**Product**
A twin-boom fixed-wing drone that takes off and lands vertically on four electric rotors and cruises on one petrol pusher propeller.

**Who needs it, and why**
Survey and inspection crews who work without a runway and carry the aircraft to site in a van.

**Targets**
- Span 3.6 m. Broken down, no piece longer than 1.7 m.
- Payload 6 kg. Take-off mass 40 kg at most.
- Empty mass 28.8 kg, with engine, motors and batteries.
- Tank for at least 7 litres of petrol.
- Lift supply 44.4 V. Each lift rotor reaches 200 N.
- Cruise at 25 m/s.
- Survives 3 g in flight, and landings at 3 g or 1.5 m/s sink on smooth ground, with the pusher clear of the floor.
- Used at 0 to 40 °C and parked in the sun. Petrol splashes must do no harm.
- One stop control cuts rotors, engine and starter, and is reached from outside every propeller disc.
- One person rigs it with hand tools in 20 minutes.

**Must fit**
- Payload boxes up to 210 × 140 × 200 mm (length, width, height), on four M5 screws at 190 × 110 mm.
- The crews' own engine: a 60 cc flat twin of 5 kW, on four M5 at 66 mm across and 84 mm high, with a 23 × 9 inch propeller.

**Volume and cost**
- 100 a year, built to order.
- Airframe works cost under €6,000, without engine, motors, batteries and electronics.
- Tooling under €50,000 in all.

**Maker**
- A small-series shop for sheet, wood and printed parts.
- It has no laminating room.
- Its largest printed piece fits 380 × 280 × 380 mm.

The designer's answer:

## What the 40 kg asks for

x runs along the span, y aft from the nose, z up from the floor.

- Hover: 40 × 9.81 / 4 = 98 N per rotor. At 200 N each, lift is 2.04 times the weight.
- Landing at 3 g: 1,177 N on four feet, 294 N each.
- Flight at 3 g: an outer panel has about 30% of the 1.32 m² wing, so it lifts 358 N. At 0.53 m from its joint that makes 190 N·m.
- Cruise: a lift coefficient of 0.78 at 25 m/s, which a 15% thick, 4% cambered section gives.

## Placing five propellers

| Lift propeller | Result |
|---|---|
| 24 inch | 21% more ideal hover power |
| **29 inch** | rear disc ends at y 2073, about 50 mm ahead of the fin |
| 32 inch | that gap falls to about 10 mm |

The booms stand 1,125 mm apart at the nose and splay 0.9° each. The front discs then pass the pod by about 85 mm, and the rear discs pass the pusher by about 55 mm. The rotors' middle (y 927) falls on 30% of the wing chord (y 925). The packs go in the nose to balance the engine, and the tank sits at y 993, so burning fuel shifts the balance little. The fins lean in 19°, which cuts the stabilizer to 952 mm.

## Skins without laminating

| Option | Verdict |
|---|---|
| Carbon sandwich | lightest, but needs hand lay-up that the shop lacks |
| Bare formed ABS | cheap, but thin flat areas buckle |
| **Formed ABS, 1.2 mm, on foam cores** | one-sided tools, no lay-up; heavier |

The cost aim decides for the third. Nineteen skins are formed, trimmed and bonded over plywood. The pod is PET, which petrol doesn't attack. Only the wing's skins have cores; carbon rods stiffen the stabilizer's.

## Breaking a 2.5 m boom

A one-piece boom fails the 1.7 m limit, so each splits at a pylon under the wing. Carbon tubes, 36 × 33 mm (section modulus 1,346 mm³), carry the bending:

- Front: 200 N × 672 mm / 1,346 = 100 MPa.
- Tail, with 75 N assumed on the tail too: (200 × 497 + 75 × 1,072) / 1,346 = 134 MPa.

An aluminium sleeve runs through the pylon. It is slit from end to end, so four clamps close it on both tubes and leave the tubes undrilled. A printed collar stops each boom, and its tongue sets the angle. Flat connectors mate as the boom goes in.

Each outer panel carries two carbon joiners, which slide into sleeves in the centre wing, and is held by two latches. The 30 × 27 mm main joiner sees 190,000 / 912 = 208 MPa; the 20 × 17 mm tube used behind it would see 506 MPa alone.

## Landing bows

Two sprung bows, 709 mm over the feet, are simpler than hinged legs. The weakest section is across two bolt holes: 294 N × 278 mm / (45 × 6² / 6 mm³) = 303 MPa. 5052 would yield. In 7075-T6, 5 mm plate would start at 436 MPa, so it is 6 mm. As the feet spread the stress rises, by estimate to 345 MPa at 3 g and 425 MPa at 1.5 m/s, where 7075-T6 yields at about 500 MPa. The notch effect of the holes and the fatigue of repeated landings are still to be worked out. Plywood yokes over each bow spread the load up the pod's sides.

## What each axis needs and has

Propeller efficiency is taken as 0.67, hinge-moment coefficient as 0.5 and cruise lift-to-drag as 8.

| Axis | Needs | Has |
|---|---|---|
| Lift rotors, 4 | 3.4 N·m hover at 4,000 rpm, 6.9 peak at 5,700 | 3.5 steady, 7 peak; direct drive, two ball bearings |
| Pusher | about 2.3 N·m at 7,500 rpm | 5 N·m, 6 peak; direct drive |
| Ailerons, elevators | 0.5 N·m each | 2.0 N·m servos |
| Rudders | 0.3 N·m each | 0.9 N·m servos |
| Throttle | to be measured | 2.0 N·m servo |

The horns' levers are no shorter than the servo arms' 24 mm, so no torque is lost there. Surfaces hang on bonded cloth strips, which cover the gap on the hinged face except at its ends.

## Pieces and processes at 100 a year

| Pieces | Material | Process and what it asks |
|---|---|---|
| Wing, boom, tail skins, hatch | ABS | vacuum formed, trimmed; open shells |
| Pod halves | PET | the same |
| Wing cores | rigid PVC foam | routed; flat backs |
| Frames, ribs, spars, yokes | plywood, 3 to 12 mm | laser cut; slots and tenons |
| Control surfaces | cedar | routed |
| Pylons, collars, seat blocks, horns, covers | PA12 | powder printed; no tooling |
| Landing bows | 7075-T6 | laser cut, rolled; foot radius 30 mm, tight for this temper and to be tested |
| Motor seats | 5052-H32 | laser cut, bent |
| Boom sleeves | 6061-T6 | bored, milled |
| Engine standoffs | 6061-T6 | turned |
| Bus bars | copper | laser cut |
| Hinge strips | cloth | laser cut |
| Bus base | phenolic laminate | routed |
| Seam strips | ABS, PET on the pod's keel | laser cut; the curved ones bent hot |
| Propeller plates | 6061-T6 | laser cut |
| Distribution board | FR4 | made as a circuit board |

The pylon is about 429 mm long, so it is printed aslant at 55°, where it takes 362 × 289 mm.

Bought: motors, controllers, servos, packs, propellers, tank, carbon tubes and bars, latches, connectors and avionics.

## Power, fuel and the stop button

Two 6-cell packs feed fused bus bars through a contactor. Pairs run through the wing and over the pylon's clamps to controllers in the boom roots. Each controller slides out on a sled. Servo leads follow the boom keels and leave the tubes empty.

Fuel has its own bay behind a closed bulkhead. The tank fills through a self-closing valve in the pod's side and vents through the belly. A latching button on top of the port wingtip opens contactor, ignition and starter signal by separate contacts. Its six leads share the signal plug at the wing's root, which has 24 ways, and the panel's plug, which has 15.

## Building and rigging

1. Tenon the pod's frames together, fit tank and packs, and bond the skins round them. Bolt on the bows, slide in the avionics tray and mount the engine.
2. Build wing, booms and tail from one skin inward, pull in the leads, then close them. Glue the panels' skins at 40 °C.
3. Bolt the pylons to the wing and the wing to the pod, and plug it in through the hatch.
4. Push in the booms, lock and clamp them; plug in and screw on the stabilizer.
5. Press the stop button, slide on the panels and latch them. Fit the propellers last.

## Check against the brief

The model still lacks the lighter packs, skins and plywood that the empty mass asks for; they, and the tests named here, come before release.

| Target | Verdict |
|---|---|
| Span 3.6 m | met: 2 × 1,800 mm |
| Pieces under 1.7 m | met: tail boom 1.51 m, panel with joiners 1.50 m |
| Empty mass 28.8 kg | missed: about 34.3 kg with leads, to be weighed |
| 6 kg payload within 40 kg | missed: 40.3 kg before any fuel |
| 7 litre tank | met, 8 litres; it can't be full with a useful payload |
| 44.4 V, 200 N per rotor | supply met, 12 cells × 3.7 V; thrust to be tested, with almost no torque to spare |
| 25 m/s cruise | to be tested |
| 3 g in flight | to be tested; joiner 208 MPa |
| Landings | to be tested; the pusher's 123 mm clearance falls to an estimated 48 mm at 3 g and 26 mm at 1.5 m/s |
| 0 to 40 °C, sun | to be tested: panel skins may buckle from about 31 K above their gluing temperature, which grey ones pass in the sun; they are white and glued at 40 °C, which lifts the limit to 71 °C. Taking up 30% of 1,000 W/m² and shedding 11.5 W/m²K, they stand 26 K above the air, at 66 °C. That leaves 5 K, so they are to be tested in the sun, and at 0 °C, where they pull harder on their bonds. The centre wing's skins stay grey and run hotter, so they must turn white and be glued at 40 °C as well, or have their own buckling limit worked out; they are to be tested in the sun too. PET softens near 75 °C, so the pod's colour must be chosen on a heat sum that is still missing |
| Petrol splashes | pod skins met; the painted ABS wing above the filler and the sealed plywood to be tested |
| Payload box | met: 240 × 156 × 220 mm clear, M5 at 190 × 110 mm |
| Engine mount | met: four M5 at 66 × 84 mm, drawn with the 23 × 9 inch propeller |
| Stop control | met: on the port wingtip the button is 1,289 mm from the rear rotor's axis, so 921 mm outside the nearest disc; on the pod's side, whoever presses it would lean in between running rotors. A contact that opens in its two plugs stops rotors and engine too, so the plugs are to be shaken in a test |
| 20 minute rigging | to be tested |
| Works cost and tooling | not costed, so neither limit is shown to hold, and both sums are due before release; formed skins, printed nylon and laser-cut plywood serve them |

The formed skins buy low tooling cost with mass: 5.7 kg remains for payload and fuel together, for example 4 kg and 2.3 litres. Packs, skins and plywood must lose 5.5 kg between them to reach 28.8 kg, and the balance be worked out anew. Whether they can is open: thinner skins buckle at less heat, and lighter packs must still feed peak lift. The centre wing also twists, by an estimated 1.6° at full elevator; how much pitch control that costs must be worked out, and the wing stiffened if it is too much. Peak lift draws about 440 A, so it is for seconds only. A fuse that opens in hover drops the aircraft. A motor may draw 125 A from sagging packs, 500 A for all four, which 80 A and 250 A fuses wouldn't hold; so each branch fuse is 150 A and the main fuse 500 A. The main one has nothing in hand: its holding time in a hot pod must be worked out from its time curve, and a larger one fitted if that is too short. Main plug, contactor and power sensor take 500 A for seconds; the lift and boom plugs, 120 A steady, are then 4% over. That stays open until their maker gives a rating for seconds, or larger plugs go in. The 13.3 mm² main leads warm by about 7 K a second at 500 A, and the 5.3 mm² branches by 3 K at 125 A. Whether the fuses open on a short before the leads char is to be tested.

design.py (build123d, millimetres) builds the pieces and their assembly, and ends with product, the parts list, where each made piece names the folder of its shop programs. Part 1 of 6:

FILE: design.py
"""Twin-boom quadplane VTOL of 3.6 m span. x along the span (port +), y aft from the nose, z up."""
import math
from bisect import bisect
from functools import cache
from itertools import groupby

from build123d import *


# ---------------------------------------------------------------- Sizes
WALL = 1.2
SEAM = 0.085  # half the bond line between two skins
BOND = 0.14  # bond line round ribs and formers
GAP = 0.6  # round hatches and between parts that come apart
PLY, PLY_MID, PLY_HEAVY, PLY_BLOCK = 3, 6, 9, 12

# Pod: y, half width, keel, crown, fullness above and below the widest line
POD_ROWS = [(0, 0, 369, 369, 2, 2), (13, 30, 335, 406, 2.1, 2.2), (40, 55, 310, 441, 2.2, 2.4), (88, 81, 290, 478, 2.3, 2.6),
            (155, 105, 277, 512, 2.4, 2.9), (231, 121, 272, 536, 2.5, 3.2), (320, 128, 271, 549, 2.5, 3.5), (410, 129, 271, 553, 2.5, 3.8),
            (545, 127, 271, 552, 2.6, 4.2), (680, 125, 271, 547, 2.8, 4.6), (760, 123, 271, 545, 3.6, 4.6), (810, 121, 271, 547, 6, 4.6),
            (862, 120, 271, 553, 10, 4.6), (1000, 119, 271, 553, 10, 4.6), (1240, 116, 271, 553, 10, 4.6)]
POD_END = 1230
NOSE_Z, SILL_ANGLE = 369, 4.5  # the hatch's sill rises aft from the nose
HATCH_FOOT, HATCH_RAKE = 665, 39.5  # where the hatch's rear edge leaves the sill, and its lean from upright
POD_DRAFT = 1.5
THRUST_Z = 415
SCALLOP_Y, SCALLOP_X, SCALLOP_FLOOR, SCALLOP_R, SCALLOP_LIP, SCALLOP_FLARE = 1050, 52, 66, 22, 6, 18  # cooling air ramps to the cylinders
FILLER_AT, FILLER_D = (993, 444), 9  # y and z of the filler in the pod's starboard side, and its hole

# Wing
WING_Y, WING_Z, INCIDENCE = 801, 511, 1
CHORD, THICK, CAMBER, STRAIGHT_AFT = 415, 0.15, 0.04, 0.76
JOINT_X, BEND_X, TIP_X = 624, 1690, 1800
BEND_LEAD, BEND_CHORD = 73, 302  # leading edge's set-back and the chord where the tip begins
DIHEDRAL = 0.6
TIP_RISE = 54
TIP_ROWS = [(BEND_X, BEND_LEAD, 375, 1), (1716, 77, 374, 0.94), (1740, 90, 373, 0.83), (1758, 117, 373, 0.7), (1771, 162, 373, 0.56),
            (1783, 220, 373, 0.44), (1792, 282, 374, 0.35), (TIP_X, 345, 375, 0.3)]  # x, leading edge, trailing edge, share of the thickness
NOTCH_X, NOTCH_Y = 120.6, 62.6
AILERON_FROM, AILERON_TO, AILERON_HINGE = 860, 1688, 0.845
HINGE_GAP, STRIP_W, STRIP_T = 1.2, 18, 0.3

# Booms, in a frame of their own on the boom's centre plane
BOOM_X, SPLAY = 562.5, 0.9
BOOM_HALF, BOOM_LOW, BOOM_TOP, BOOM_FULL = 27.5, 401, 480, 2.4
BOOM_MID = (BOOM_LOW + BOOM_TOP) / 2
PYLON_HALF, PYLON_LOW = 29.5, 405
PYLON_FRONT, PYLON_REAR = (864, 802), (1176, 1230)  # y at the bottom and at PYLON_TOP
PYLON_TOP = 500
FRONT_ROWS = [(12, 0, 430, 430, 2), (18, 9, 416, 447, 2), (34, 17, 406, 464, 2.1), (58, 24, 402, 476, 2.3), (94, BOOM_HALF, BOOM_LOW, BOOM_TOP, BOOM_FULL),
              (660, BOOM_HALF, BOOM_LOW, BOOM_TOP, BOOM_FULL), (715, 28, 402, 483, 2.5), (760, 29, 403, 491, 2.8), (800, PYLON_HALF, 404, 499, 3.4),
              (875, PYLON_HALF, PYLON_LOW, 499, 3.4)]  # y, half width, bottom, top, fullness
FRONT_SEAT, REAR_SEAT, SEAT_L, SEAT_Z, SEAT_H, SEAT_T = 150, 1705, 100, 468, 50, 3

# Fins and stabilizer
FIN_CHORD, FIN_THICK, FIN_SWEEP, FIN_CANT = 325, 0.088, 15.3, 19.4
FIN_Y, FIN_Z = 2113, 478  # the leading edge, carried down to where the fin's plane meets the boom's
FIN_FROM, FIN_TO = 580, 845
RUDDER_FROM, RUDDER_TO, RUDDER_HINGE = 480, 788, 0.8
TAIL_ROWS = [(1165, 501, 1165, PYLON_LOW, PYLON_HALF, 3.4, 0), (1232, 501, 1232, PYLON_LOW, PYLON_HALF, 3.4, 0), (1275, 493, 1275, 404, 29, 2.9, 0),
             (1330, 484, 1330, 402, 28, 2.5, 0), (1400, BOOM_TOP, 1400, BOOM_LOW, BOOM_HALF, BOOM_FULL, 0), (1780, BOOM_TOP, 1780, BOOM_LOW, BOOM_HALF, BOOM_FULL, 0),
             (1940, 474, 1950, 401, 26, 2.3, 0), (2040, 469, 2090, 402, 24.5, 2.2, 0), (2086, 471, 2210, 406, 23, 2.1, 0.02), (2107, 480, 2320, 412, 20.5, 2, 0.1),
             (2117, 494, 2395, 423, 17.5, 2, 0.4), (2122, 510, 2428, 443, 15.3, 2, 0.85), (2127, 527, 2439, 480, 14.3, 2, 1),
             (2133, 551, 2452, 530, 14.3, 2, 1)]  # y and z of the upper and the lower edge, half width, fullness, share of aerofoil
STAB_Y, STAB_Z, STAB_CHORD, STAB_THICK, STAB_HALF, ELEVATOR_HINGE = 2210, 817, 313, 0.1, 476, 0.77
STAB_INCIDENCE = 2

# Landing bows: flat top, then two arcs, a straight shank and the turned-out foot
BOW_Y, BOW_T, BOW_WIDE, BOW_NARROW = (700, 1170), 6, 56, 42
BOW_TOP, BOW_FLAT, BOW_BENDS, FOOT_R, FOOT_FLAT = 269.5, 140, ((140, 58), (290, 28)), 5 * BOW_T, 16
BOW_BOLTS = [(x, y) for x in (-45, 45) for y in (-15, 15)]

# Inside the wing
SPAR_Y, REAR_SPAR_Y, WIRE_WAY = 145, 290, (160, 224)
CAP = 5
JOINERS = {"main": (118, 30, 27, 320, 425), "rear": (258, 20, 17, 250, 245)}  # y, outside, bore, length in the centre wing and in the panel
SLEEVE_PLAY, SLEEVE_WALL = 0.2, 0.9
ROOT_RIB_X, MID_RIB_X, BOOM_RIB_X, WING_BOLT_X = NOTCH_X + PLY / 2, 340, 578, 75
END_RIB_X, PANEL_RIB_X = JOINT_X - GAP / 2 - PLY_MID / 2, JOINT_X + GAP / 2 + PLY_MID / 2
WING_BOLT_Y, FRONT_BOLT_X, FRONT_BOLT_Z = 386, 60, 522
LATCH_Y, HATCH_LATCH_Y, LATCH_BACK, KEEPER_BACK, LATCH_PITCH = (75, 366), 597, 22, 15, 12
PLUG_Y, PLUG_HOLES, PLUG_DEEP, WELL = 196, 33.3, 4, (46, 18)  # D-sub shell A: mated, the flanges lie 6.4 apart
PLUG_BACK, PLUG_WINDOW = (27.5, 10.7), (28.8, 11.4)  # D-sub shell A: rear shell and panel cut-out
LIGHT_AT, HANGER_TENON, RIB_NOSE = (1650, 196), 24, 9
STOP_AT, STOP_D = (1650, 171), 16  # on top of the port wingtip, between spar cap and core and far outside the rotors' discs
CORE_SPAN = {"Centre": (-570, 570), "Panel": (649, 1678)}
CORE_NOSE, CORE_CROWN, CORE_TAIL = {1: 0.17, -1: 0.1}, 0.39, 0.825  # shares of the chord where cores begin and end; nose and crown are stiff by their curve
CORE_PLAY, CORE_R, BRIDGE_W = 2, 3.2, 14  # room round a core, its inside corners, and the bridge by which it runs on through each rib
CORES = {"Centre": {"nose": {1: (2, 82), -1: (2.5, 82)}, "rear": {1: (1.5, 232), -1: (4, 232)}},  # least thickness and y of the bridges, upper and lower
         "Panel": {"nose": {1: (2, 117), -1: (2.5, 94)}, "rear": {1: (2, 286), -1: (4.5, 286)}}}
WEDGE_Y, WEDGE_L, SHORT_WEDGE_L, WEDGE_BAR = (326, 375), 200, 130, 8  # behind the rear spar a frame of foam fills the wing from skin to skin
SPAR_HOLE, SPAR_HOLES = 25, ((1140, 1340), (1440, 1640))  # lighten the panel's web where its shear is small
SPAR_WAY = (2.5, 52, -7, 7)  # x and z of the windows in the main spar for the leads
STRINGER_D, STRINGERS = 3, {1: (0.24, 0.41, 0.58), -1: (0.24, 0.52)}
NOSE_STRIP_R, NOSE_STRIP_ANGLE, NOSE_ROD_D = {"Centre": 10.5, "Panel": 9}, 100, 5
SENSOR_AT, SENSOR_OPENING, SENSOR_LAND, SENSOR_POST = (1330, 252), (68, 46), 8, 9  # port panel: clear of the lift current and of the rotors' wash

# Servos and linkages
SERVO_L, SERVO_W, SERVO_SHAFT, SERVO_LUG, SERVO_HOLES = 40.5, 20, 10, 10, (48, 10)  # standard servo case
SERVO_DEEP, LOW_SERVO_DEEP, ARM_R, BALL_UP = 37, 27, 24, 9
AILERON_HORN_X, ELEVATOR_HORN_X, AILERON_SERVO_Y, ELEVATOR_SERVO_Y = 1036, 265, 245, 118
RUDDER_SERVO = (2302, 596)
HORN_OUT, HORN_SIDE, HORN_HOLES = 13, 5, [(x, y) for x in (-5.5, 5.5) for y in (19, 33)]
COVER_T, COVER_HALF, OPENING_HALF, RAIL_IN, RAIL_OUT = 1.6, 36, 30, 17, 46
TRAILING, NOSE_LAND = 2 * (WALL + SEAM), 1.8

# Inside the booms and the tail
TUBE_D, TUBE_BORE, TUBE_Z, FRONT_TUBE, TAIL_TUBE = 36, 33, 441, (95, 975), (1024, 1780)  # plain stock; each runs from the pylon through its motor's seat, and no lead enters it
BOOM_SLEEVE, BOOM_SLEEVE_Y, BOOM_PLAY = (40, 35), (822, 1208), 0.1  # outside and bore of the stock; each end is bored for a boom's tube
SLEEVE_ACCESS, SLEEVE_SLIT, SLEEVE_SPARE, LEAD_IN = 17, 3, 3, 0.5  # the bores run a little past the tubes' ends
FIN_TUBE, FIN_TUBE_Y, FIN_TUBE_Z, FIN_TUBE_DRIFT, FIN_FORMER_Y = (28, 25), (1650, 2215), 437, 7.5, 2040  # z and drift outboard at its rear end
FIN_BUSH_FLANGE = 2
BOOM_STRIP_R, BOOM_STRIP_ANGLE, BOOM_STRIPS = 26, 32, {"Front": (206, 600), "Tail": (1430, 1648)}  # each laps a crown's or a keel's seam
FORMERS, ROOT_FORMERS, RING_WALL = {"Front": (360, 510), "Tail": (1520, 1772)}, {"Front": 790, "Tail": 1240}, 2.4
KEEL_WAY, KEEL_WAY_Z, CROWN_WAY, CROWN_WAY_Z = (28, 10), 413, (22, 8), 468  # windows in the formers, under and over the tube, for leads and cooling air
FIN_WAY, FIN_WAY_Z = 10, 466  # the tail's servo leads pass the fin's former and its spar
VENT_D, VENT_Y, INLET, INLET_X, INLET_Y = 10, 21, (5, 40), 8, (920, 1078)  # each motor's fan draws air from the pylon's keel, over its controller and up through its seat
SEAT_SCREWS, SEAT_HALF, SEAT_BEND = (-35, 35), BOOM_HALF + 0.4, 4
MOTOR_CIRCLE, PROP_CIRCLE, MOTOR_H, PROP_HUB = 40, 23, 42, 12
PYLON_WALL, PYLON_BOLT_Y, PYLON_BOLT_Z, PYLON_WIRES = 2, (845, 1119), 470, (976, 1022)
PYLON_RING, PYLON_RIB, BOLT_POST, LEAD_WAY = 4.5, 14, (13, 20), (40, 9)  # rings round the sleeve, and the posts for the wing's bolts with a window on each side
PYLON_HOODS = (780, 812), (1204, 1260)  # close the pylon's top where the wing doesn't
PYLON_NEST = -55  # tilt at which the pylon fits the printer's chamber in one piece
CLAMP_SLIT, CLAMP_GRIP, WASHER_T, SLEEVE_PIN_X = 2.4, 43.5, 0.8, 26.5
CLAMPS, REAR_CLAMP, REAR_CLAMP_GRIP = ((865, 466), (966, 466), (1032, 416)), (1172, 466), 32
STAB_SPAR_Y, STAB_SCREW_Y, STAB_WIRE_Y, STAB_SEAT_X, STAB_RIB_WINDOWS = 70, (55, 222), 180, 485, ((24, 60), (100, 136))
FIN_SPAR, FIN_RIB_Z, FIN_CAP_Z, FIN_WIRE = 0.3, (655, 735), 792, 0.68
FIN_CAP_WALL, FIN_CAP_CELLS = 2.5, ((24, 46), (64, 121), (143, 213))
TAIL_PLUG_Y, TAIL_WELL, TAIL_WELL_WALL, TAIL_NOTCH = 132, (17, 52, 27), 1.6, 6.6  # height, length and depth of the room for two fingers round each plug

# Inside each boom's root, with y outward from the sleeve's mouth
COLLAR_L, TONGUE, TONGUE_Z, LOCK_AT, LOCK_Z = 28.9, (14, 66, 6.5), 409.5, -58, 407  # the collar's tongue clocks the boom, and a screw in the pylon's keel locks it
SLED_FLANGE, SLED_Z, SLED_SCREW, SLED_PLAY = (17, 20), (453, 460.5), (21.5, 458), 0.3
BOOM_PLUG, BOOM_NOSE, BOOM_PLUG_Z, PLUG_FLANGE, HOLDER_WALL = (36, 20, 13), (32, 10, 9), 478, 1.5, 1.6  # flat blind-mate connector over the tube
ESC, ESC_Y, ESC_LUG, ESC_LUG_T = (30, 130, 16), 140, (12, 69), 2  # a slim 12S 180 A controller lies on the tube, inside the closed boom
LANES = -12.5, 7.5, 14  # x of the plus, minus and signal lead

# Inside the pod
FLOOR_Z, FLOOR_T, FLOOR_HALF = 284, 4, 78
DECK_Z, YOKE_ARM, YOKE_TOPS, DECK_HALF = 302, 16, (392, 350), (48, 23)  # over each bow two yokes carry its load up the pod's sides, under a deck
TENON_W, BAY_TENON_X, TANK_TENON_X = 20, 58, 25
KEEL_STRIP_W, KEEL_STRIP_Y, KEEL_STRIP_Z = 24, (302, 1220), 272.6
PAYLOAD_Y, PAYLOAD_BOLTS, PAYLOAD_STRAPS = 505, (110, 190), (475, 535)  # the bay is clear over 240 x 156 x 220
NOSE_FRAME_Y, BAY_FRAME_Y, MID_FRAME_Y, BULKHEAD_Y = 153, 298, 568, 863  # BULKHEAD_Y is the face that the wing bolts to
PACK_X, PACK_Y, PACK_Z, PACK, STRAP_Y = 34, 268, 310, (64, 206, 91), (215, 333)
RIM_W, RIM_END, RIM_PIN_Y, RIM_MAGNETS = 18, 655, 620, (330, 445, 560)
HOOK_Y, HOOK_W, HOOK_LAP, HOOK_PLAY = 66, 30, 6, 0.9
BEARER_Y, BAY_WINDOWS = {"Bay": 440, "Tank": 993}, ((458, 550), (582, 662))
RAIL_X, TRAY_Z, TRAY_HALF, TRAY_Y = 98, 392, 103, (635, 825)
TANK, TANK_Y = (200, 250, 184), 993  # 8.3 litres
DRAINS, DRAIN_X, VENT_AT = (930, 1075, 1210), 20, (94, 872)
LEAD_HOLE, FIREWALL_HOLE = 13, 30  # each takes a grommet
BUS_Y, BUS_STUDS, FUSE_PITCH, FUSE_BLADE = (765, 829), (-44, -20, 0, 20, 44), 30, 0.7  # plus and minus bar; MIDI fuse links
BUS_BASE, BUS_BASE_T, STUD_POCKET, STUD_HOLE = (-68, 68, 751, 848), 8, (13, 8.2, 4.2), 5.2  # a pocket keeps each stud's hexagon head from turning
NUT_M5, WASHER_M5, SPRING_WASHER = 4.7, 1, 1.2
LUG_T, LUG_H, LUGS = 1.5, 16, {"Branch": (6, 10), "Main": (9, 12)}  # each barrel's diameter, and its distance from the stud
BUS_COVER_HALF, BUS_COVER_H, BUS_COVER_WALL = 56, 34, 1.6
PLUGS = {"Main": (14, 30), "Starter": (11, 22), "Lift": (12, 24), "Signal": (10, 20), "Tail": (10, 14)}  # width and height of two-part plugs
SOCKET_L, PLUG_L = 19, 25
BULKHEAD_POCKET, POCKET_AT = (78, 192, 6, 10), (47, 396)  # width, height, depth and corner of two pockets in the main bulkhead's front; x and z
SIDE_PLUG, BULKHEAD_WAY_X, BULKHEAD_WAY_Z = (106, 345), 104, 482
ROOT_PLUG_Z, LIFT_PLUG_X, SIGNAL_PLUG_X, ROOT_WINDOW = 520, (26, 9), 42.5, (101, 32)  # the wing's sockets face forward through a window in the bulkhead
BOARD, BOARD_AT, BOARD_HOLES, BOARD_LIFT = (96, 62), (0, 788), (88, 54), 8
HEADERS = {"supply": (41, 5), "reserve": (-41, 5), "autopilot": (0, -22), "wing": (20, 8), "throttle": (0, 8), "stop": (-19.5, -21), "starter": (-32, -21),
           "contactor": (-39, -10), "ignition": (30, -24), "payload": (41, -9)}
ENGINE_BOLTS = [(x, z) for x in (-33, 33) for z in (-42, 42)]
ISOLATOR_L, STANDOFF_L, ENGINE_L, HUB_L, PUSHER_HUB, HUB_CIRCLE = 15, 23, 105, 20, 22, 29
ISOLATOR_D, ISOLATOR_STUD, ISOLATOR_NUT = 20, 18, 6.5
STANDOFF_D, STANDOFF_BORE, STANDOFF_FOOT = 12, 5.5, (20, 3)
ENGINE_Y = POD_END + PLY_BLOCK + ISOLATOR_L + STANDOFF_L
THROTTLE_SERVO, THROTTLE_Y = (15, 1254, 338), 1325

tan, sin, cos = (lambda a, f=f: f(math.radians(a)) for f in (math.tan, math.sin, math.cos))
X, Y, Z = Vector(1, 0, 0), Vector(0, 1, 0), Vector(0, 0, 1)
CUT = Mode.SUBTRACT
BASE, HANG = (Align.CENTER, Align.CENTER, Align.MIN), (Align.CENTER, Align.CENTER, Align.MAX)

WING = Pos(0, WING_Y, WING_Z) * Rot(-INCIDENCE, 0, 0)
PANEL = WING * Pos(JOINT_X, 0, 0) * Rot(0, -DIHEDRAL, 0) * Pos(-JOINT_X, 0, 0)
BOOM = Pos(BOOM_X, 0, 0) * Rot(0, 0, -SPLAY)
STAB = Pos(0, STAB_Y, STAB_Z) * Rot(-STAB_INCIDENCE, 0, 0)
SILL = Pos(0, 0, NOSE_Z) * Rot(SILL_ANGLE, 0, 0)


# ---------------------------------------------------------------- Lofting
def moved(place, point):
    return (place * Pos(Vector(point))).position


def steps(a, b, count):
    return [a + (b - a) * k / count for k in range(count + 1)]


def fair(keys, rows, at):
    """The row at a key between the given ones, on curves that never overshoot."""
    k = min(max(bisect(keys, at) - 1, 0), len(keys) - 2)
    h = keys[k + 1] - keys[k]
    t, out = (at - keys[k]) / h, []
    for column in zip(*rows):
        rate = [(column[i + 1] - column[i]) / (keys[i + 1] - keys[i]) for i in (max(k - 1, 0), k, min(k + 1, len(keys) - 2))]
        p, q = (2 * a * b / (a + b) if a * b > 0 else 0 for a, b in zip(rate, rate[1:]))
        out.append((1 + 2 * t) * (1 - t) ** 2 * column[k] + t * (1 - t) ** 2 * h * p + t * t * (3 - 2 * t) * column[k + 1] + t * t * (t - 1) * h * q)
    return out


def curve(points):
    return Edge.make_spline([Vector(p) for p in points], parameters=list(range(len(points))))


def outline(*runs):
    """A closed wire: each run of points is a spline, and straight lines join the runs."""
    edges = []
    for run, following in zip(runs, runs[1:] + runs[:1]):
        if len(run) > 1:
            edges.append(curve(run))
        if (Vector(run[-1]) - Vector(following[0])).length > 1e-6:
            edges.append(Edge.make_line(run[-1], following[0]))
    return Wire(edges)


def offset_grid(grid, by, pull):
    """Sections moved along the surface's normal, outward if by is positive; their rims keep their height along pull."""
    out = []
    for i, row in enumerate(grid):
        before, after, line = grid[max(i - 1, 0)], grid[min(i + 1, len(grid) - 1)], []
        for j, p in enumerate(row):
            n = (row[min(j + 1, len(row) - 1)] - row[max(j - 1, 0)]).cross(after[j] - before[j])
            if j in (0, len(row) - 1):
                n -= pull * n.dot(pull)
            line.append(n.normalized())
        side = math.copysign(by, by * line[len(row) // 2].dot(pull))
        out.append([p + n * side for p, n in zip(row, line)])
    return out


def flatten(row, axis, at=None):
    at = sum(p.dot(axis) for p in row) / len(row) if at is None else at
    return [p + axis * (at - p.dot(axis)) for p in row]


def lofted(wires, breaks=()):
    """One solid through the sections, in lengths that meet at the numbered ones."""
    if not breaks:
        return Solid.make_loft(wires)
    marks = [0, *breaks, len(wires) - 1]
    sides = [face for a, b in zip(marks, marks[1:]) for face in Shell.make_loft(wires[a:b + 1]).faces()]
    solid = Solid(Shell(sides + [Face(wires[0]), Face(wires[-1])]))
    return solid if solid.volume > 0 else Solid(solid.wrapped.Reversed())


def skin(inner, outer, breaks=()):
    """The wall between two grids. Outer rows that are two points longer end in the lands of a trimmed flange."""
    if len(inner) == 2:
        return prism(outline(inner[0], outer[0][::-1]), inner[1][0] - inner[0][0])
    return lofted([outline(a, b[-1:], b[-2:0:-1], b[:1]) for a, b in zip(inner, outer)], breaks)


def flanged(inner, pull, parting):
    """The outside of a skin whose parting isn't flat; parting gives its height along pull under a point."""
    across = pull.cross(Y)
    steep = lambda p: math.hypot(1, *(parting(p + way / 2) - parting(p - way / 2) for way in (Y, across)))
    lifted = lambda p, by: p + pull * (parting(p) + SEAM + by * steep(p) - p.dot(pull))
    higher = lambda p, q: p if (p - q).dot(pull) > 0 else q
    rows = []
    for before, row, after, offsets in zip(inner[:1] + inner, inner, inner[1:] + inner[-1:], offset_grid(inner, WALL, pull)):
        rims = [row[k] + (way := (after[k] - before[k]).cross(pull).normalized()) * math.copysign(WALL, way.dot(row[k] - row[len(row) // 2])) for k in (0, -1)]
        offsets[1] = higher(offsets[1], lifted((rims[0] + offsets[2]) / 2, WALL + 0.25))
        rows.append([lifted(rims[0], 0), lifted(rims[0], WALL), *(higher(p, lifted(p, WALL)) for p in offsets[1:-1]), lifted(rims[1], WALL), lifted(rims[1], 0)])
    return rows


def dome(grid, skirt=None, breaks=()):
    """All that lies under the sections, down to their rims or a skirt further."""
    return lofted([outline(row, [row[-1] + skirt], [row[0] + skirt]) if skirt else outline(row) for row in grid], breaks)


def prism(wire, way):
    return Solid.extrude(Face(wire), way)


def inset(points, by):
    """A closed flat ring of (u, v) points, moved inward."""
    turn = math.copysign(1, sum(a[0] * b[1] - a[1] * b[0] for a, b in zip(points, points[1:] + points[:1])))
    ways = [(Vector(points[(k + 1) % len(points)]) - Vector(points[k - 1])).normalized() * turn * by for k in range(len(points))]
    return [(p[0] - w.Y, p[1] + w.X) for p, w in zip(points, ways)]


def rounded(corners):
    """A face through corners (u, v) or (u, v, radius)."""
    face = Face(Wire.make_polygon([c[:2] for c in corners]))
    for c in corners:
        if len(c) > 2:
            face = face.fillet_2d(c[2], [face.vertices().sort_by_distance(c[:2])[0]])
    return face if face.normal_at().Z > 0 else -face


def cut_through(plane, corners):
    extrude(plane * rounded(corners), 400, both=True, mode=CUT)


def window(u0, u1, v0, v1, r):
    return [(u0, v0, r), (u1, v0, r), (u1, v1, r), (u0, v1, r)]


def block(x, y, z, mode=Mode.ADD, r=0, along=Axis.Z):
    solid = Solid.make_box(x[1] - x[0], y[1] - y[0], z[1] - z[0], Plane((x[0], y[0], z[0])))
    add(solid.fillet(r, solid.edges().filter_by(along)) if r else solid, mode=mode)


def rod(d, at, way, length, mode=Mode.ADD):
    add(Plane(Vector(at), z_dir=way).location * Rot(0, 0, 37) * Solid.make_cylinder(d / 2, length), mode=mode)


def drill(holes):
    """Holes (mouth, direction, diameter, depth)."""
    for at, way, d, depth in holes:
        rod(d, at, way, depth, CUT)


def turned(place, way):
    return moved(place, way) - place.position


def local(place, holes):
    back = place.inverse()
    return [(moved(back, at), turned(back, way), *sizes) for at, way, *sizes in holes]


def bored(seats, d, before, depth):
    """Holes along screws, from before their heads' seats to a depth under them."""
    return [(Vector(at) - Vector(way) * before, Vector(way), d, before + depth) for at, way in seats]


def mirrored(point):
    return Vector(-Vector(point).X, Vector(point).Y, Vector(point).Z)


def above(point, z):
    return Vector(point.X, point.Y, z)


def both_sides(holes):
    return holes + [(mirrored(at), mirrored(way), *sizes) for at, way, *sizes in holes]


def finished(builder, holes=(), cuts=()):
    """The piece, with the holes and trimmed outlines that its programs need."""
    piece = builder.part
    piece.holes, piece.cuts = list(holes), list(cuts)
    return piece


def other_hand(make):
    with BuildPart() as part:
        add(make().mirror(Plane.YZ))
    return part.part


# ---------------------------------------------------------------- Aerofoils
SPACING = [t * t * (2.4 - 1.4 * t) for t in steps(0, 1, 22)]


def foil(s, thick, camber, side):
    """Height of the upper (1) or lower (-1) face at a share s of the chord: a four-digit section that runs straight to its trailing edge."""
    def naca(s):
        mean = camber * (s * (0.8 - s) / 0.16 if s < 0.4 else (0.2 + 0.8 * s - s * s) / 0.36)
        return mean + side * 5 * thick * (0.2969 * math.sqrt(s) - 0.126 * s - 0.3516 * s ** 2 + 0.2843 * s ** 3 - 0.1036 * s ** 4)
    slope = (naca(STRAIGHT_AFT + 0.001) - naca(STRAIGHT_AFT)) / 0.001
    return naca(min(s, STRAIGHT_AFT)) + slope * max(s - STRAIGHT_AFT, 0) - s * (naca(STRAIGHT_AFT) + slope * (1 - STRAIGHT_AFT))


def wing_station(x):
    """Leading edge, chord, thickness and camber of the room between the wing's skins."""
    t = max(x - JOINT_X, 0) / (BEND_X - JOINT_X)
    return BEND_LEAD * t + WALL, CHORD + (BEND_CHORD - CHORD) * t - 2 * WALL, THICK, CAMBER


def stab_station(x=0):
    return WALL, STAB_CHORD - 2 * WALL, STAB_THICK - 2 * WALL / STAB_CHORD, 0


def height(station, y, side):
    """Inner face of a skin at y."""
    lead, chord, thick, camber = station
    return chord * foil(min(max((y - lead) / chord, 0), 1), thick, camber, side) + side * SEAM


def foil_row(station, x, side):
    return [Vector(x, y := station[0] + s * station[1], height(station, y, side)) for s in SPACING]


def on_skin(station, x, y, side, out=WALL):
    """A point on the skin's outside, over y of its inside, and the outward normal there."""
    normal = Vector(0, height(station, y - 1, side) - height(station, y + 1, side), 2).normalized() * side
    return Vector(x, y, height(station, y, side)) + normal * out, normal


def foil_outside(inner, pull):
    """The skin's outer sections, with a blunt trailing edge."""
    return [row[:-1] + [edge[-1] + pull * WALL] for row, edge in zip(offset_grid(inner, WALL, pull), inner)]


def tip_rise(x, y):
    """The parting of the tip: an arc into a straight, steepest at the trailing edge."""
    t, arc = max(x - BEND_X, 0) / (TIP_X - BEND_X), 0.8
    return TIP_RISE / (1 - arc / 2) * (t * t / (2 * arc) if t < arc else t - arc / 2) * (0.3 + 0.7 * (y - BEND_LEAD) / BEND_CHORD)


PANEL_BREAKS = (1, 2, 3, 8, 12, 16, 20)


@cache
def panel_grids(side):
    stations = JOINT_X + GAP / 2, AILERON_HORN_X - 40, AILERON_HORN_X + 90, BEND_X
    tip = [fair(range(len(TIP_ROWS)), TIP_ROWS, k) for k in steps(0, len(TIP_ROWS) - 1, 21)]
    tip = [foil_row((lead + WALL, trail - lead - 2 * WALL, THICK * share, CAMBER * share), x, side) for x, lead, trail, share in tip]
    tip = [[p + Z * tip_rise(p.X, p.Y) for p in row] for row in tip]
    straight, parting = [foil_row(wing_station(x), x, side) for x in stations], lambda p: side * tip_rise(p.X, p.Y)
    outer = [flatten(row, X, x) for row, x in zip(flanged(straight, Z * side, parting), stations)] + flanged(tip, Z * side, parting)[1:]
    for row in outer[len(stations) + 4:] if side > 0 else ():  # the sheet fills the corner over the rising land
        for k in (3, 2):
            row[k] += Z * max((row[1].Z + row[k + 1].Z) / 2 + 0.1 - row[k].Z, 0)
    end = [q + (q - p) * ((TIP_X - q.X) / (q.X - p.X)) for p, q in zip(*outer[-2:])]
    return straight + tip[1:], outer[:-1] + [end]


def straight_grids(station, half, side):
    inner = [foil_row(station, x, side) for x in (-half, half)]
    return inner, foil_outside(inner, Z * side)


# ---------------------------------------------------------------- Pod and boom surfaces
def quarter(power, count):
    """Across and up, 0 to 1, of a quarter of a full oval, from its side to its top."""
    turns = [90 * (t + 0.06 * min(power - 2, 2) * math.sin(2 * math.pi * t) / 2) for t in steps(0, 1, count)]
    return [(cos(a) * (r := (abs(cos(a)) ** power + abs(sin(a)) ** power) ** (-1 / power)), sin(a) * r) for a in turns]


def sill_z(y):
    return NOSE_Z + min(y, WING_Y) * tan(SILL_ANGLE)


def pod_row(y):
    """The port half of the pod's outside at y, from crown to keel."""
    _, half, keel, crown, above, below = fair([math.sqrt(r[0]) for r in POD_ROWS], POD_ROWS, math.sqrt(y))
    mid, lean = sill_z(y), tan(POD_DRAFT)
    side = lambda high, power: [Vector(a * (half - lean * abs(high) * b), y, mid + b * (high - math.copysign(lean * half * a, high))) for a, b in quarter(power, 12)]
    return side(crown - mid, above)[::-1] + side(keel - mid, below)[1:]


def nosed(start, ease, end, count):
    """Stations that crowd toward a round nose."""
    return [start + 0.15 + (end - start - 0.15) * (t * t * (1 + ease) / (t + ease)) for t in steps(0, 1, count)]


def both_faces(outer, pull):
    inner = offset_grid(outer, -WALL, pull)
    inner[0], inner[-1] = flatten(inner[0], Y), flatten(inner[-1], Y, outer[-1][0].Y)
    return inner, outer


@cache
def pod_grids():
    return both_faces([[p + X * SEAM for p in pod_row(y)] for y in nosed(0, 0.35, POD_ROWS[-1][0], 40)], X)


@cache
def hatch_grids():
    rows = [pod_row(y)[:13] for y in nosed(0, 0.5, 790, 28)]
    inner, outer = both_faces([[p - Z * (sill_z(p.Y)) for p in row[::-1] + [Vector(-q.X, q.Y, q.Z) for q in row[1:]]] for row in rows], Z)
    lay = lambda p: Vector(p.X, p.Y / cos(SILL_ANGLE) + p.Z * sin(SILL_ANGLE), p.Z * cos(SILL_ANGLE))
    return [[[lay(p) for p in row] for row in grid] for grid in (inner, outer)]


def oval(half, low, top, power):
    """Half a boom section as (x, z), from top to bottom."""
    mid, high, points = (low + top) / 2, (top - low) / 2, quarter(power, 8)
    return [(half * a, mid + b * (high - tan(POD_DRAFT) * half * a)) for a, b in points[::-1] + [(a, -b) for a, b in points[1:]]]


def front_section(y):
    return oval(*fair([math.sqrt(r[0] - FRONT_ROWS[0][0]) for r in FRONT_ROWS], FRONT_ROWS, math.sqrt(y - FRONT_ROWS[0][0]))[1:])


FRONT_BREAKS = (10, 11)


@cache
def front_grids():
    stations = nosed(FRONT_ROWS[0][0], 1.5, FRONT_ROWS[4][0], 10) + steps(FRONT_ROWS[5][0], FRONT_ROWS[-1][0], 10)
    inner, outer = both_faces([[Vector(x + SEAM, y, z) for x, z in front_section(y)] for y in stations], X)
    for k in FRONT_BREAKS:
        inner[k] = flatten(inner[k], Y, stations[k])
    return inner, outer


def fin_lead(z):
    return FIN_Y + (z - FIN_Z) * tan(FIN_SWEEP)


def fin_station(z=FIN_Z):
    return fin_lead(z) + WALL, FIN_CHORD - 2 * WALL, FIN_THICK - 2 * WALL / FIN_CHORD, 0


def fin_lean(y, z):
    """How far the tail's parting lies from the boom's centre plane: it twists into the fin's cant behind the rear seat."""
    t = min(max((y - TAIL_ROWS[5][0]) / (FIN_Y - TAIL_ROWS[5][0]), 0), 1)
    knee, ease = FIN_Z - 6, 30
    under = min(max(knee - z, 0), ease)
    return -t * tan(FIN_CANT) * (max(z, knee) - FIN_Z - under + under * under / (2 * ease))


def tail_row(row):
    """The inside of half a tail section, before it leans."""
    ya, za, yb, zb, half, power, share = row
    a, b = Vector(0, ya, za), Vector(0, yb, zb)
    a, b = a + (b - a).normalized() * WALL, b - (b - a).normalized() * WALL
    points = quarter(power, 11)
    ovals = [(w, (1 - u * (1 - 0.02 * w)) / 2) for w, u in points[::-1] + [(w, -u) for w, u in points[1:]]]
    thick = fin_station()[2]
    return [a + (b - a) * (t + (s - t) * share) + X * (SEAM + (half - WALL) * (w * (1 - share) + share * foil(s, thick, 0, 1) * 2 / thick))
            for (w, t), s in zip(ovals, SPACING)]


TAIL_BREAKS = (10, 11, 21, 26, 31, 36, 41)


@cache
def tail_grids(side):
    """Outboard (1) or inboard (-1) half of the port tail boom and fin."""
    fin = lambda z: (fin_lead(z), z, fin_lead(z) + FIN_CHORD, z, fin_station()[1] * fin_station()[2] / 2 + WALL, 2, 1)
    rows = TAIL_ROWS + [fin(FIN_FROM)]
    keys = [0]
    for a, b in zip(rows, rows[1:]):
        keys.append(keys[-1] + math.dist(a[:2], b[:2]) + 0.3 * math.dist(a[2:4], b[2:4]) + 60 * (b[6] - a[6]))
    flat = [tail_row(fair(keys, rows, k)) for k in steps(0, keys[4], 10) + steps(keys[5], keys[-1], 30)] + [tail_row(fin(FIN_TO))]
    inner = [[Vector(side * p.X + fin_lean(p.Y, p.Z), p.Y, p.Z) for p in row] for row in flat]
    outer = flanged(inner, X * side, lambda p: side * fin_lean(p.Y, p.Z))
    for k in (0, 10, 11):
        outer[k] = flatten(outer[k], Y, flat[k][0].Y)
    for k in (-2, -1):
        outer[k] = [p + (Z - X * tan(FIN_CANT)) * (flat[k][0].Z - p.Z) for p in outer[k]]
    return inner, outer


def scallop(grow=0):
    """The ramp in the pod's port side; grown, it is the same ramp seen from inside."""
    start, end = Vector(POD_ROWS[-2][1], SCALLOP_Y, THRUST_Z), Vector(SCALLOP_X, POD_END, THRUST_Z)
    way = (end - start).normalized()
    plane = Plane(start - way * 40, x_dir=Z, z_dir=way)
    out, floor, deep = math.copysign(1, plane.y_dir.X), SCALLOP_FLOOR / 2 + grow * tan(45 - SCALLOP_FLARE / 2), 110
    lip = floor + (deep + grow) * tan(SCALLOP_FLARE)
    face = rounded([(-floor, -out * grow, SCALLOP_R + grow), (floor, -out * grow, SCALLOP_R + grow), (lip, out * deep), (-lip, out * deep)])
    return Solid.extrude(plane * face, way * 300)


def bow_runs():
    """Half a bow's upper face as (length, radius, angle); a straight has no radius."""
    (r1, a1), (r2, a2) = BOW_BENDS
    lean = a1 + a2
    drop = r1 * (1 - cos(a1)) + r2 * (cos(a1) - cos(lean)) + FOOT_R * (1 - cos(lean))
    return [(BOW_FLAT, 0, 0), (0, r1, a1), (8, 0, 0), (0, r2, a2), ((BOW_TOP - BOW_T - drop - 8 * sin(a1)) / sin(lean), 0, 0), (0, FOOT_R, -lean), (FOOT_FLAT, 0, 0)]


# ---------------------------------------------------------------- Control surfaces and their linkages
class Flap:
    """A control surface in a frame on its hinge: x along it, y aft in the hinged face, z out of that face."""

    def __init__(self, hinge, trailing, thick, bevel, horn, screw, gap, cut_back=(0, 0)):
        along, aft = (hinge[1] - hinge[0]).normalized(), trailing[0] - hinge[0]
        self.place = Plane(hinge[0], x_dir=along, z_dir=along.cross(aft)).location
        self.length, self.bevel, self.screw, self.gap = (hinge[1] - hinge[0]).length, bevel, screw, gap
        a, b = (moved(self.place.inverse(), p) for p in trailing)
        self.taper = (b.Y - a.Y) / (b.X - a.X)
        self.chord = a.Y - self.taper * a.X
        self.wedge = (thick - TRAILING) / self.chord
        self.ends = [(0, a.X + cut_back[0], a.Y), (self.length, b.X - cut_back[1], b.Y)]
        self.horn = moved(self.place.inverse(), horn).X
        self.ball = Vector(self.horn, 3, -self.thickness(self.horn, 0) - HORN_OUT)

    def thickness(self, x, y):
        return TRAILING + self.wedge * (self.chord + self.taper * x - y)

    def corners(self):
        (a0, a1, ay), (b0, b1, by) = self.ends
        return [(a0 + self.gap, HINGE_GAP / 2), (b0 - self.gap, HINGE_GAP / 2), (b1 - self.gap, by), (a1 + self.gap, ay)]

    def horn_screws(self):
        return [(Vector(self.horn + HORN_SIDE + x, y, 0), -Z) for x, y in HORN_HOLES]


def hinge_point(station, x, share, side=1):
    return on_skin(station, x, station[0] + share * station[1], side)[0]


def wing_flap(station, span, share, bevel, horn_x, cut_back=(0, 0)):
    hinge = [hinge_point(station(x), x, share) for x in span]
    trailing = [Vector(x, station(x)[0] + station(x)[1] + WALL, TRAILING / 2) for x in span]
    thick = hinge[0].Z - hinge_point(station(span[0]), span[0], share, -1).Z
    return Flap(hinge, trailing, thick, bevel, hinge_point(station(horn_x), horn_x, share), 19, 1.5, cut_back)


def fin_point(y, z, across=0):
    """A point across from the fin's middle, outboard if positive."""
    return Vector(across - tan(FIN_CANT) * (z - FIN_Z), y, z)


def fin_skin(share, z, side, out=WALL):
    p = on_skin(fin_station(z), 0, fin_station(z)[0] + share * fin_station()[1], side, out)[0]
    return fin_point(p.Y, z, p.Z)


def lying_servo(flap, station, y):
    """The servo's frame under a cover: its shaft points inboard along the hinge, and its y points out of the wing."""
    hinge = Plane(flap.place)
    x = moved(flap.place, flap.ball).X + BALL_UP + SERVO_DEEP / 2
    skin_point, out = on_skin(station(x), x, y, -1)
    aft = hinge.x_dir.cross(out).normalized()
    origin = skin_point - out * (SERVO_W / 2 + 1) - aft * SERVO_SHAFT
    origin += hinge.x_dir * (flap.horn + BALL_UP - (origin - hinge.origin).dot(hinge.x_dir))
    return Plane(origin, x_dir=aft, z_dir=-hinge.x_dir).location


FIN_UP = Vector(-tan(FIN_CANT), tan(FIN_SWEEP), 1).normalized()
FIN_OUT = Vector(cos(FIN_CANT), 0, sin(FIN_CANT))
AILERON = wing_flap(wing_station, (AILERON_FROM, AILERON_TO), AILERON_HINGE, 36, AILERON_HORN_X)
ELEVATOR = wing_flap(stab_station, (0, STAB_HALF - 5), ELEVATOR_HINGE, 29, ELEVATOR_HORN_X, (0, 40))
AILERON_SERVO = lying_servo(AILERON, wing_station, AILERON_SERVO_Y)
ELEVATOR_SERVO = lying_servo(ELEVATOR, stab_station, ELEVATOR_SERVO_Y)
FIN_SERVO = Plane(fin_point(RUDDER_SERVO[0] - SERVO_SHAFT, RUDDER_SERVO[1] + 6) - FIN_OUT * 19.5, x_dir=Y, z_dir=-FIN_OUT).location
RUDDER = Flap([fin_skin(RUDDER_HINGE, z, 1) for z in (RUDDER_TO, RUDDER_FROM)],
              [fin_point(fin_lead(z) + FIN_CHORD, z, TRAILING / 2) for z in (RUDDER_TO, RUDDER_FROM)],
              (fin_skin(RUDDER_HINGE, FIN_Z, 1) - fin_skin(RUDDER_HINGE, FIN_Z, -1)).dot(FIN_OUT), 37,
              moved(FIN_SERVO * Rot(0, 0, FIN_SWEEP - 90), (ARM_R, 0, BALL_UP)), 16, 2)
THROTTLE = Plane(THROTTLE_SERVO, x_dir=-Z, z_dir=X).location
SERVO_SEATS = [(Vector(SERVO_SHAFT + i * SERVO_HOLES[0] / 2, j * SERVO_HOLES[1] / 2, 2.5 - SERVO_LUG), -Z) for i in (-1, 1) for j in (-1, 1)]


def placed(place, seats):
    return local(place.inverse(), seats)


def surface(flap):
    holes = bored(flap.horn_screws(), 2.4, 0, 30)
    with BuildPart() as part:
        extrude(rounded(flap.corners()), -30)
        split(bisect_by=Plane((0, 0, -flap.thickness(0, 0)), z_dir=(flap.wedge * flap.taper, -flap.wedge, 1)))
        split(bisect_by=Plane((0, HINGE_GAP / 2, -NOSE_LAND), z_dir=(0, cos(flap.bevel), sin(flap.bevel))))
        drill(holes)
    return finished(part, holes)


def hinge_strip(flap, start=6):
    """Cloth, bonded across the gap on faces that are masked from the paint."""
    with BuildPart() as part:
        block((3 + (start - flap.length) / 2, (flap.length - start) / 2 - 3), (-STRIP_W / 2, STRIP_W / 2), (0, STRIP_T))
    return part.part


def horn(flap):
    (_, y, z), deep = flap.ball, -flap.screw
    top = lambda v: -flap.thickness(flap.horn + HORN_SIDE, v) - 0.1
    with BuildPart() as part:
        extrude(Plane.YZ * rounded([(15, top(15)), (37, top(37)), (37, deep), (15, deep)]), 9, both=True)
        with BuildSketch(Plane.YZ):
            add(rounded([(15, deep + 1), (35, deep + 1), (35, deep), (y + 3, z - 4), (y - 3, z + 4)]))
            with Locations((y, z)):
                Circle(5.2)
            with Locations((y, z)):
                Circle(1.6, mode=CUT)
        extrude(amount=1.5, both=True)
        drill([((x, v, 0), -Z, 1.8, 30) for x, v in HORN_HOLES])
    return part.part


def servo_posts(foot):
    """Two posts under a servo's lugs, in its frame, down to y = foot."""
    with BuildPart() as part:
        for way in (-1, 1):
            block(sorted(SERVO_SHAFT + way * (SERVO_L / 2 + d) for d in (0.4, 7.4)), (-9, foot), (-SERVO_LUG - 9, -SERVO_LUG))
        drill(bored(SERVO_SEATS, 1.8, 0, 12))
    return part.part


def rails(servo):
    return round(servo.position.X) - RAIL_IN, round(servo.position.X) + RAIL_OUT


def cover_seats(servo, station, y):
    points = [on_skin(station(x), x, y + d, -1, WALL + SEAM + COVER_T) for x in rails(servo) for d in (-25, 25)]
    return [(p, -n) for p, n in points]


def opening(servo, y):
    return window(rails(servo)[0] + 5, rails(servo)[1] - 5, y - OPENING_HALF, y + OPENING_HALF, 5)


def servo_cover(servo, station, y):
    run = lambda x, out: [on_skin(station(x), x, v, -1, WALL + SEAM + out)[0] for v in steps(y - COVER_HALF, y + COVER_HALF, 6)]
    ends = rails(servo)[0] - 5, rails(servo)[1] + 5
    with BuildPart() as part:
        add(lofted([outline(run(x, 0), run(x, COVER_T)[::-1]) for x in ends]))
        extrude(Plane.XY * rounded(window(*ends, y - COVER_HALF + 1, y + COVER_HALF - 1, 4)).moved(Pos(0, 0, -60)), 120, mode=Mode.INTERSECT)
        add(servo * servo_posts(SERVO_W / 2 + 1.7))
        add(servo * Solid.make_box(34, 12, 6, Plane((-17, 5, 1))), mode=CUT)
        drill(bored(cover_seats(servo, station, y), 2.5, 1, 2))
    return part.part


# ---------------------------------------------------------------- Plywood: ribs lie across x, spars along it
def plate(face, thick, cuts=(), holes=()):
    with BuildPart() as part:
        extrude(face, thick / 2, both=True, dir=Z)
        for cut in cuts:
            extrude(cut, thick, both=True, mode=CUT)
        blank = part.faces().sort_by(Axis.Z)[-1]
        drill(holes)
    part.part.blank = blank
    return finished(part, holes)


def disc(u, v, d):
    return Face(Wire.make_circle(d / 2, Plane((u, v, 0))))


def slot(u, width, v0, v1):
    return rounded([(u - width / 2, v0), (u + width / 2, v0), (u + width / 2, v1), (u - width / 2, v1)])


def rib_place(x):
    return Plane((x, 0, 0), x_dir=Y, z_dir=X).location


def spar_place(y):
    return Plane((0, y, 0), x_dir=X, z_dir=-Y).location


def middle(station, y):
    return (height(station, y, 1) + height(station, y, -1)) / 2

def rib_face(station, start=None, end=None):
    start, end = start or station[0] + 3, end or station[0] + station[1] - 16
    ys = [start + (end - start) * t ** 1.8 for t in steps(0, 1, 18)]
    runs = [[on_skin(station, 0, y, side, -BOND)[0] for y in ys] for side in (1, -1)]
    runs = [[(y, p.Z) for p, y in zip(run, [start, *(p.Y for p in run[1:-1]), end])] for run in runs]
    return Face(outline(runs[0], runs[1][::-1]))


def lightening(station, y0, y1, flange=8):
    (a, b), (c, d) = ((height(station, y, -1) + flange, height(station, y, 1) - flange) for y in (y0, y1))
    r = min(b - a, d - c) * 0.3
    return rounded([(y0, a, r), (y1, c, r), (y1, d, r), (y0, b, r)])


def spar_slot(station, y):
    return slot(y, PLY + 0.2, -40, middle(station, y) + 0.1)


CAP_Y = SPAR_Y + PLY / 2 + 0.1 + CAP / 2
CAPS = {"Centre": (PLY_MID / 2 + 0.1 - END_RIB_X, END_RIB_X - PLY_MID / 2 - 0.1), "Panel": (PANEL_RIB_X + PLY_MID / 2 + 0.1, AILERON_TO - 8)}


def cap_z(wing, side, x):
    """Middle of a straight spar cap that lies as close to its skin as it can."""
    x0, x1 = CAPS[wing]
    room = lambda u: min(side * height(wing_station(u), CAP_Y + k * CAP / 2, side) for k in (-1, 1)) - 0.1 - CAP / 2
    line = lambda u: room(x0) + (room(x1) - room(x0)) * (u - x0) / (x1 - x0)
    return side * (line(x) + min(room(u) - line(u) for u in steps(x0, x1, 20)))


def cap_notches(wing, x):
    return [slot(CAP_Y - 0.05, CAP + 0.5, *sorted((cap_z(wing, side, x) - side * (CAP / 2 + 0.12), side * 80))) for side in (-1, 1) if x < CAPS[wing][1]]


def cap_place(wing, side):
    a, b = (Vector(x, CAP_Y, cap_z(wing, side, x)) for x in CAPS[wing])
    return Plane((a + b) / 2, x_dir=b - a, z_dir=(b - a).cross(Y)).location


STAB_SPAN = STAB_HALF - GAP / 2 - PLY_MID - 0.1
SPANS = {**CAPS, "Stabilizer": (-STAB_SPAN, STAB_SPAN)}


def station_of(wing, x):
    return stab_station() if wing == "Stabilizer" else wing_station(x)


def stringer_point(side, share, x):
    lead, chord, *_ = stab_station()
    return on_skin(stab_station(), x, lead + share * chord, side, -STRINGER_D / 2 - 0.1)[0]


def stringer_ends(side):
    return [[stringer_point(side, share, x) for x in SPANS["Stabilizer"]] for share in STRINGERS[side]]


def stringer_notches():
    spots = [(side, stringer_point(side, share, 0)) for side, shares in STRINGERS.items() for share in shares]
    return [slot(p.Y, STRINGER_D + 1, *sorted((p.Z - side * (STRINGER_D / 2 + BOND), side * 80))) for side, p in spots]


def under_skin(x, y, side):
    return on_skin(wing_station(x), x, y, side, -BOND)[0]


def chord_y(x, share):
    lead, chord, *_ = wing_station(x)
    return lead + share * chord


def core_bridge(wing, field, side):
    return CORES[wing][field][side][1], CORES[wing][field][side][1] + BRIDGE_W


def core_field(wing, field, side, x):
    """Front and rear edge of a core: ahead of the main spar, or behind it."""
    if field == "nose":
        return chord_y(x, CORE_NOSE[side]), SPAR_Y - PLY / 2 - CORE_PLAY
    behind_cap = CAP_Y + CAP / 2 + CORE_PLAY
    if wing == "Centre":
        return behind_cap, REAR_SPAR_Y - PLY / 2 - CORE_PLAY
    return chord_y(x, CORE_CROWN) if side > 0 else behind_cap, chord_y(x, CORE_TAIL)


def core_corners(wing, field, side):
    x0, x1 = CORE_SPAN[wing]
    return [(x, core_field(wing, field, side, x)[k]) for x, k in ((x0, 0), (x1, 0), (x1, 1), (x0, 1))]


def core_place(wing, field, side):
    """A frame on a core's flat back, with z toward its skin."""
    a, b, c, d = corners = [under_skin(x, y, side) for x, y in core_corners(wing, field, side)]
    out = (c - a).cross(d - b).normalized() * side
    return Plane(min(corners, key=out.dot) - out * CORES[wing][field][side][0], x_dir=X - out * out.X, z_dir=out).location


def core_notches(wing, x):
    """Where the cores' bridges cross a rib."""
    notches = []
    for field in CORES[wing] if x < CORE_SPAN[wing][1] else ():
        for side in (1, -1):
            back, (y0, y1) = Plane(core_place(wing, field, side)).offset(-0.5), core_bridge(wing, field, side)
            floor = [(y, (back.origin - Vector(x, y, 0)).dot(back.z_dir) / back.z_dir.Z) for y in (y0 - CORE_PLAY - 1, y1 + CORE_PLAY + 1)]
            notches.append(rounded([*floor, *((y, side * 80) for y, _ in floor[::-1])]))
    return notches


def foam_core(place, side, corners, cuts=()):
    """Flat on its back, with a face that follows the skin. Corners and cuts (x0, x1, y0, y1) are given in the wing's plan."""
    laid = lambda x, y: moved(place.inverse(), under_skin(x, y, side))
    shares = [(y - chord_y(x, 0)) / wing_station(x)[1] for x, y in corners]
    ends = corners[0][0] - 5, corners[1][0] + 5
    rows = [[laid(x, chord_y(x, s)) for s in steps(min(shares) - 0.015, max(shares) + 0.015, 30)] for x in ends]
    with BuildPart() as part:
        with BuildSketch():
            add(rounded([tuple(laid(*corner))[:2] for corner in corners]))
            for cut in cuts:
                add(rounded([(*tuple(laid(x, y))[:2], r) for x, y, r in window(*cut, CORE_R)]), mode=CUT)
        extrude(amount=30)
        add(dome(rows, turned(place.inverse(), -Z * side * 30)), mode=Mode.INTERSECT)
    part.part.rows = rows
    return part.part


def wing_core(wing, field, side, ribs, cuts=()):
    """A slot for each rib runs in from both edges, up to the bridge."""
    slots = []
    for x, thick in ribs:
        (front, rear), (y0, y1), half = core_field(wing, field, side, x), core_bridge(wing, field, side), thick / 2 + CORE_PLAY
        slots += [(x - half, x + half, front - 8, y0), (x - half, x + half, y1, rear + 8)]
    return foam_core(core_place(wing, field, side), side, core_corners(wing, field, side), [*slots, *cuts])


def wedge_place(x):
    """A frame on the lower skin, square to the trailing edge at x."""
    a, b = (under_skin(0, y, -1) for y in WEDGE_Y)
    sweep = math.degrees(math.atan(chord_y(x + 0.5, 1) - chord_y(x - 0.5, 1)))
    return Pos(x, chord_y(x, 1)) * Rot(0, 0, sweep) * Pos(0, -chord_y(0, 1)) * between(a, b)


def wedge(length):
    inside = WEDGE_BAR - length / 2, length / 2 - WEDGE_BAR, WEDGE_Y[0] + WEDGE_BAR, WEDGE_Y[1] - WEDGE_BAR
    return foam_core(wedge_place(0), 1, [corner[:2] for corner in window(-length / 2, length / 2, *WEDGE_Y, 0)], [inside])


@cache
def make_trailing_core():
    return wedge(WEDGE_L)


@cache
def make_short_trailing_core():
    return wedge(SHORT_WEDGE_L)


def nose_centre(station, x, r):
    """Middle of a round of radius r that lies as far forward in the leading edge as it can."""
    lead, chord, r = *station[:2], r + 0.08
    inside = [(y := lead + s * s * chord, height(station, y, side)) for side in (-1, 1) for s in steps(0, math.sqrt(r / chord), 60)]
    y, z = min((max(u + math.sqrt(r * r - (v - z) ** 2) for u, v in inside if abs(v - z) < r), z) for z in steps(-1, 1, 40))
    return Vector(x, y, z)


def nose_ends(wing):
    span = (ROOT_RIB_X, SPANS[wing][1]) if wing == "Centre" else SPANS[wing]
    return [nose_centre(station_of(wing, x), x, NOSE_STRIP_R.get(wing, NOSE_ROD_D / 2)) for x in span]


def between(a, b, up=Z):
    """A frame at a, whose y runs to b and whose z is near to up."""
    along = (b - a).normalized()
    return Plane(a, x_dir=along.cross(up), z_dir=along.cross(up).cross(along)).location


def span_length(ends):
    return math.floor((ends[1] - ends[0]).length)


def seam_strip(radius, angle, length):
    """Laps both halves of a seam from inside: an arc about y, with its crown toward z."""
    with BuildPart() as part:
        with BuildSketch(Plane.XY.rotated((0, angle / 2 - 90, 0))):
            with Locations((radius - WALL / 2, length / 2)):
                Rectangle(WALL, length)
        revolve(axis=Axis((0, 0, 0), -Y), revolution_arc=angle)
    part.part.radius, part.part.angle = radius, angle
    return part.part


@cache
def make_centre_nose_strip():
    return seam_strip(NOSE_STRIP_R["Centre"], NOSE_STRIP_ANGLE, span_length(nose_ends("Centre")))


@cache
def make_panel_nose_strip():
    return seam_strip(NOSE_STRIP_R["Panel"], NOSE_STRIP_ANGLE, span_length(nose_ends("Panel")))


def joiner_z(name):
    return middle(wing_station(0), JOINERS[name][0])


def sleeve_holes():
    return [disc(y, joiner_z(name), d + SLEEVE_PLAY + 2 * SLEEVE_WALL + 0.2) for name, (y, d, *_) in JOINERS.items()]


def joiner_holes(x):
    drop = (x - JOINT_X) * tan(DIHEDRAL)
    return [disc(y, joiner_z(name) - drop, d + 0.3) for name, (y, d, _, _, reach) in JOINERS.items() if x < JOINT_X + reach]


def plug_window():
    z, (long, high) = middle(wing_station(0), PLUG_Y), (size / 2 + BOND for size in WELL)
    return [rounded(window(PLUG_Y - long, PLUG_Y + long, z - high, z + high, 2))]


def spar_face(station, stations, thick):
    """A web between the skins, through (u, x, y) stations."""
    edge = lambda side: [(u, side * (min(side * height(station(x), y + d, side) for d in (-thick / 2, thick / 2)) - BOND + 0.03)) for u, x, y in stations]
    return Face(outline(edge(1), edge(-1)[::-1]))


def rib_slots(station, y, ribs):
    return [slot(x, thick + 0.2, middle(station(abs(x)), y) - 0.1, 80) for x, thick in ribs]


# ---------------------------------------------------------------- Centre wing
CENTRE = wing_station(0)
CENTRE_RIBS = [(k * x, t) for k in (-1, 1) for x, t in ((ROOT_RIB_X, PLY), (MID_RIB_X, PLY), (BOOM_RIB_X, PLY_BLOCK))]
HANGER_RIBS = [(k * WING_BOLT_X, PLY_MID) for k in (-1, 1)]
FRONT_WEB = spar_place(BULKHEAD_Y + PLY_MID / 2)
WING_BOLTS = [(p, -n) for p, n in [on_skin(CENTRE, x, WING_BOLT_Y, 1, WALL + 0.1) for x in (-WING_BOLT_X, WING_BOLT_X)]]
FRONT_BOLTS = [(Vector(x, BULKHEAD_Y - PLY_HEAVY, FRONT_BOLT_Z), Y) for x in (-FRONT_BOLT_X, FRONT_BOLT_X)]
PYLON_BOLTS = [(Vector(BOOM_RIB_X, y, PYLON_BOLT_Z), Z) for y in PYLON_BOLT_Y]
LATCH_SEATS = [(Vector(k * LATCH_PITCH / 2, 0, 1), -Z) for k in (-1, 1)]


def latch_x(y):
    """The dihedral leans the keeper toward the latch."""
    return JOINT_X - LATCH_BACK - (height(CENTRE, y, 1) + 5) * tan(DIHEDRAL)


def latch_places(y):
    """Frames on the skin for a wing latch's body (x toward the keeper) and its keeper (x along the joint)."""
    p, n = on_skin(CENTRE, latch_x(y), y, 1, WALL + 0.05)
    q, m = on_skin(wing_station(JOINT_X + KEEPER_BACK), JOINT_X + KEEPER_BACK, y, 1, WALL + 0.05)
    return Plane(p, x_dir=X, z_dir=n).location, Plane(q, x_dir=m.cross(X), z_dir=m).location


def latch_holes(which):
    return [hole for y in LATCH_Y for hole in bored(placed(latch_places(y)[which], LATCH_SEATS), 2.5, 1, 4)]


def barrel_nuts():
    return [moved(WING.inverse(), at + Z * 42) for at, _ in PYLON_BOLTS]


def trimmed(shell, plane, cuts, holes):
    with BuildPart() as part:
        add(shell)
        for cut in cuts:
            cut_through(plane, cut)
        drill(holes)
    return finished(part, holes, cuts)


NOTCH = [(-NOTCH_X, -12), (NOTCH_X, -12), (NOTCH_X, NOTCH_Y, 3.2), (-NOTCH_X, NOTCH_Y, 3.2)]


@cache
def make_centre_upper_skin():
    holes = bored(WING_BOLTS, 6.6, 2, 4) + both_sides(latch_holes(0))
    return trimmed(skin(*straight_grids(CENTRE, JOINT_X - GAP / 2 - BOND, 1)), Plane.XY, [NOTCH], holes)


@cache
def make_centre_lower_skin():
    wires = [window(x - 20, x + 20, *(y - WING_Y for y in PYLON_WIRES), 6) for x in (-BOOM_RIB_X, BOOM_RIB_X)]
    holes = bored(WING_BOLTS, 6.6, -6, 16) + both_sides(bored(local(WING, PYLON_BOLTS), 6.6, -15, 36))
    return trimmed(skin(*straight_grids(CENTRE, JOINT_X - GAP / 2, -1)), Plane.XY, [NOTCH, *wires], holes)


def centre_core(field, side):
    """Cut away at the pod's notch; the lower ones also leave room for the leads, under the main sleeve and at the pylons."""
    (y0, y1), notch, wires = core_bridge("Centre", field, side), ROOT_RIB_X + PLY / 2 + CORE_PLAY, [y - WING_Y for y in PYLON_WIRES]
    cuts = [(-notch, notch, 8, y0)] if field == "nose" else []
    if side < 0 and field == "nose":
        cuts.append((-SPAR_WAY[1] - 3, SPAR_WAY[1] + 3, y1, SPAR_Y + 8))
    elif side < 0:
        cuts += [(x - 22, x + 22, wires[0] - CORE_PLAY, wires[1] + CORE_PLAY) for x in (-BOOM_RIB_X, BOOM_RIB_X)]
    return wing_core("Centre", field, side, [rib for rib in CENTRE_RIBS + HANGER_RIBS if abs(rib[0]) < BOOM_RIB_X], cuts)
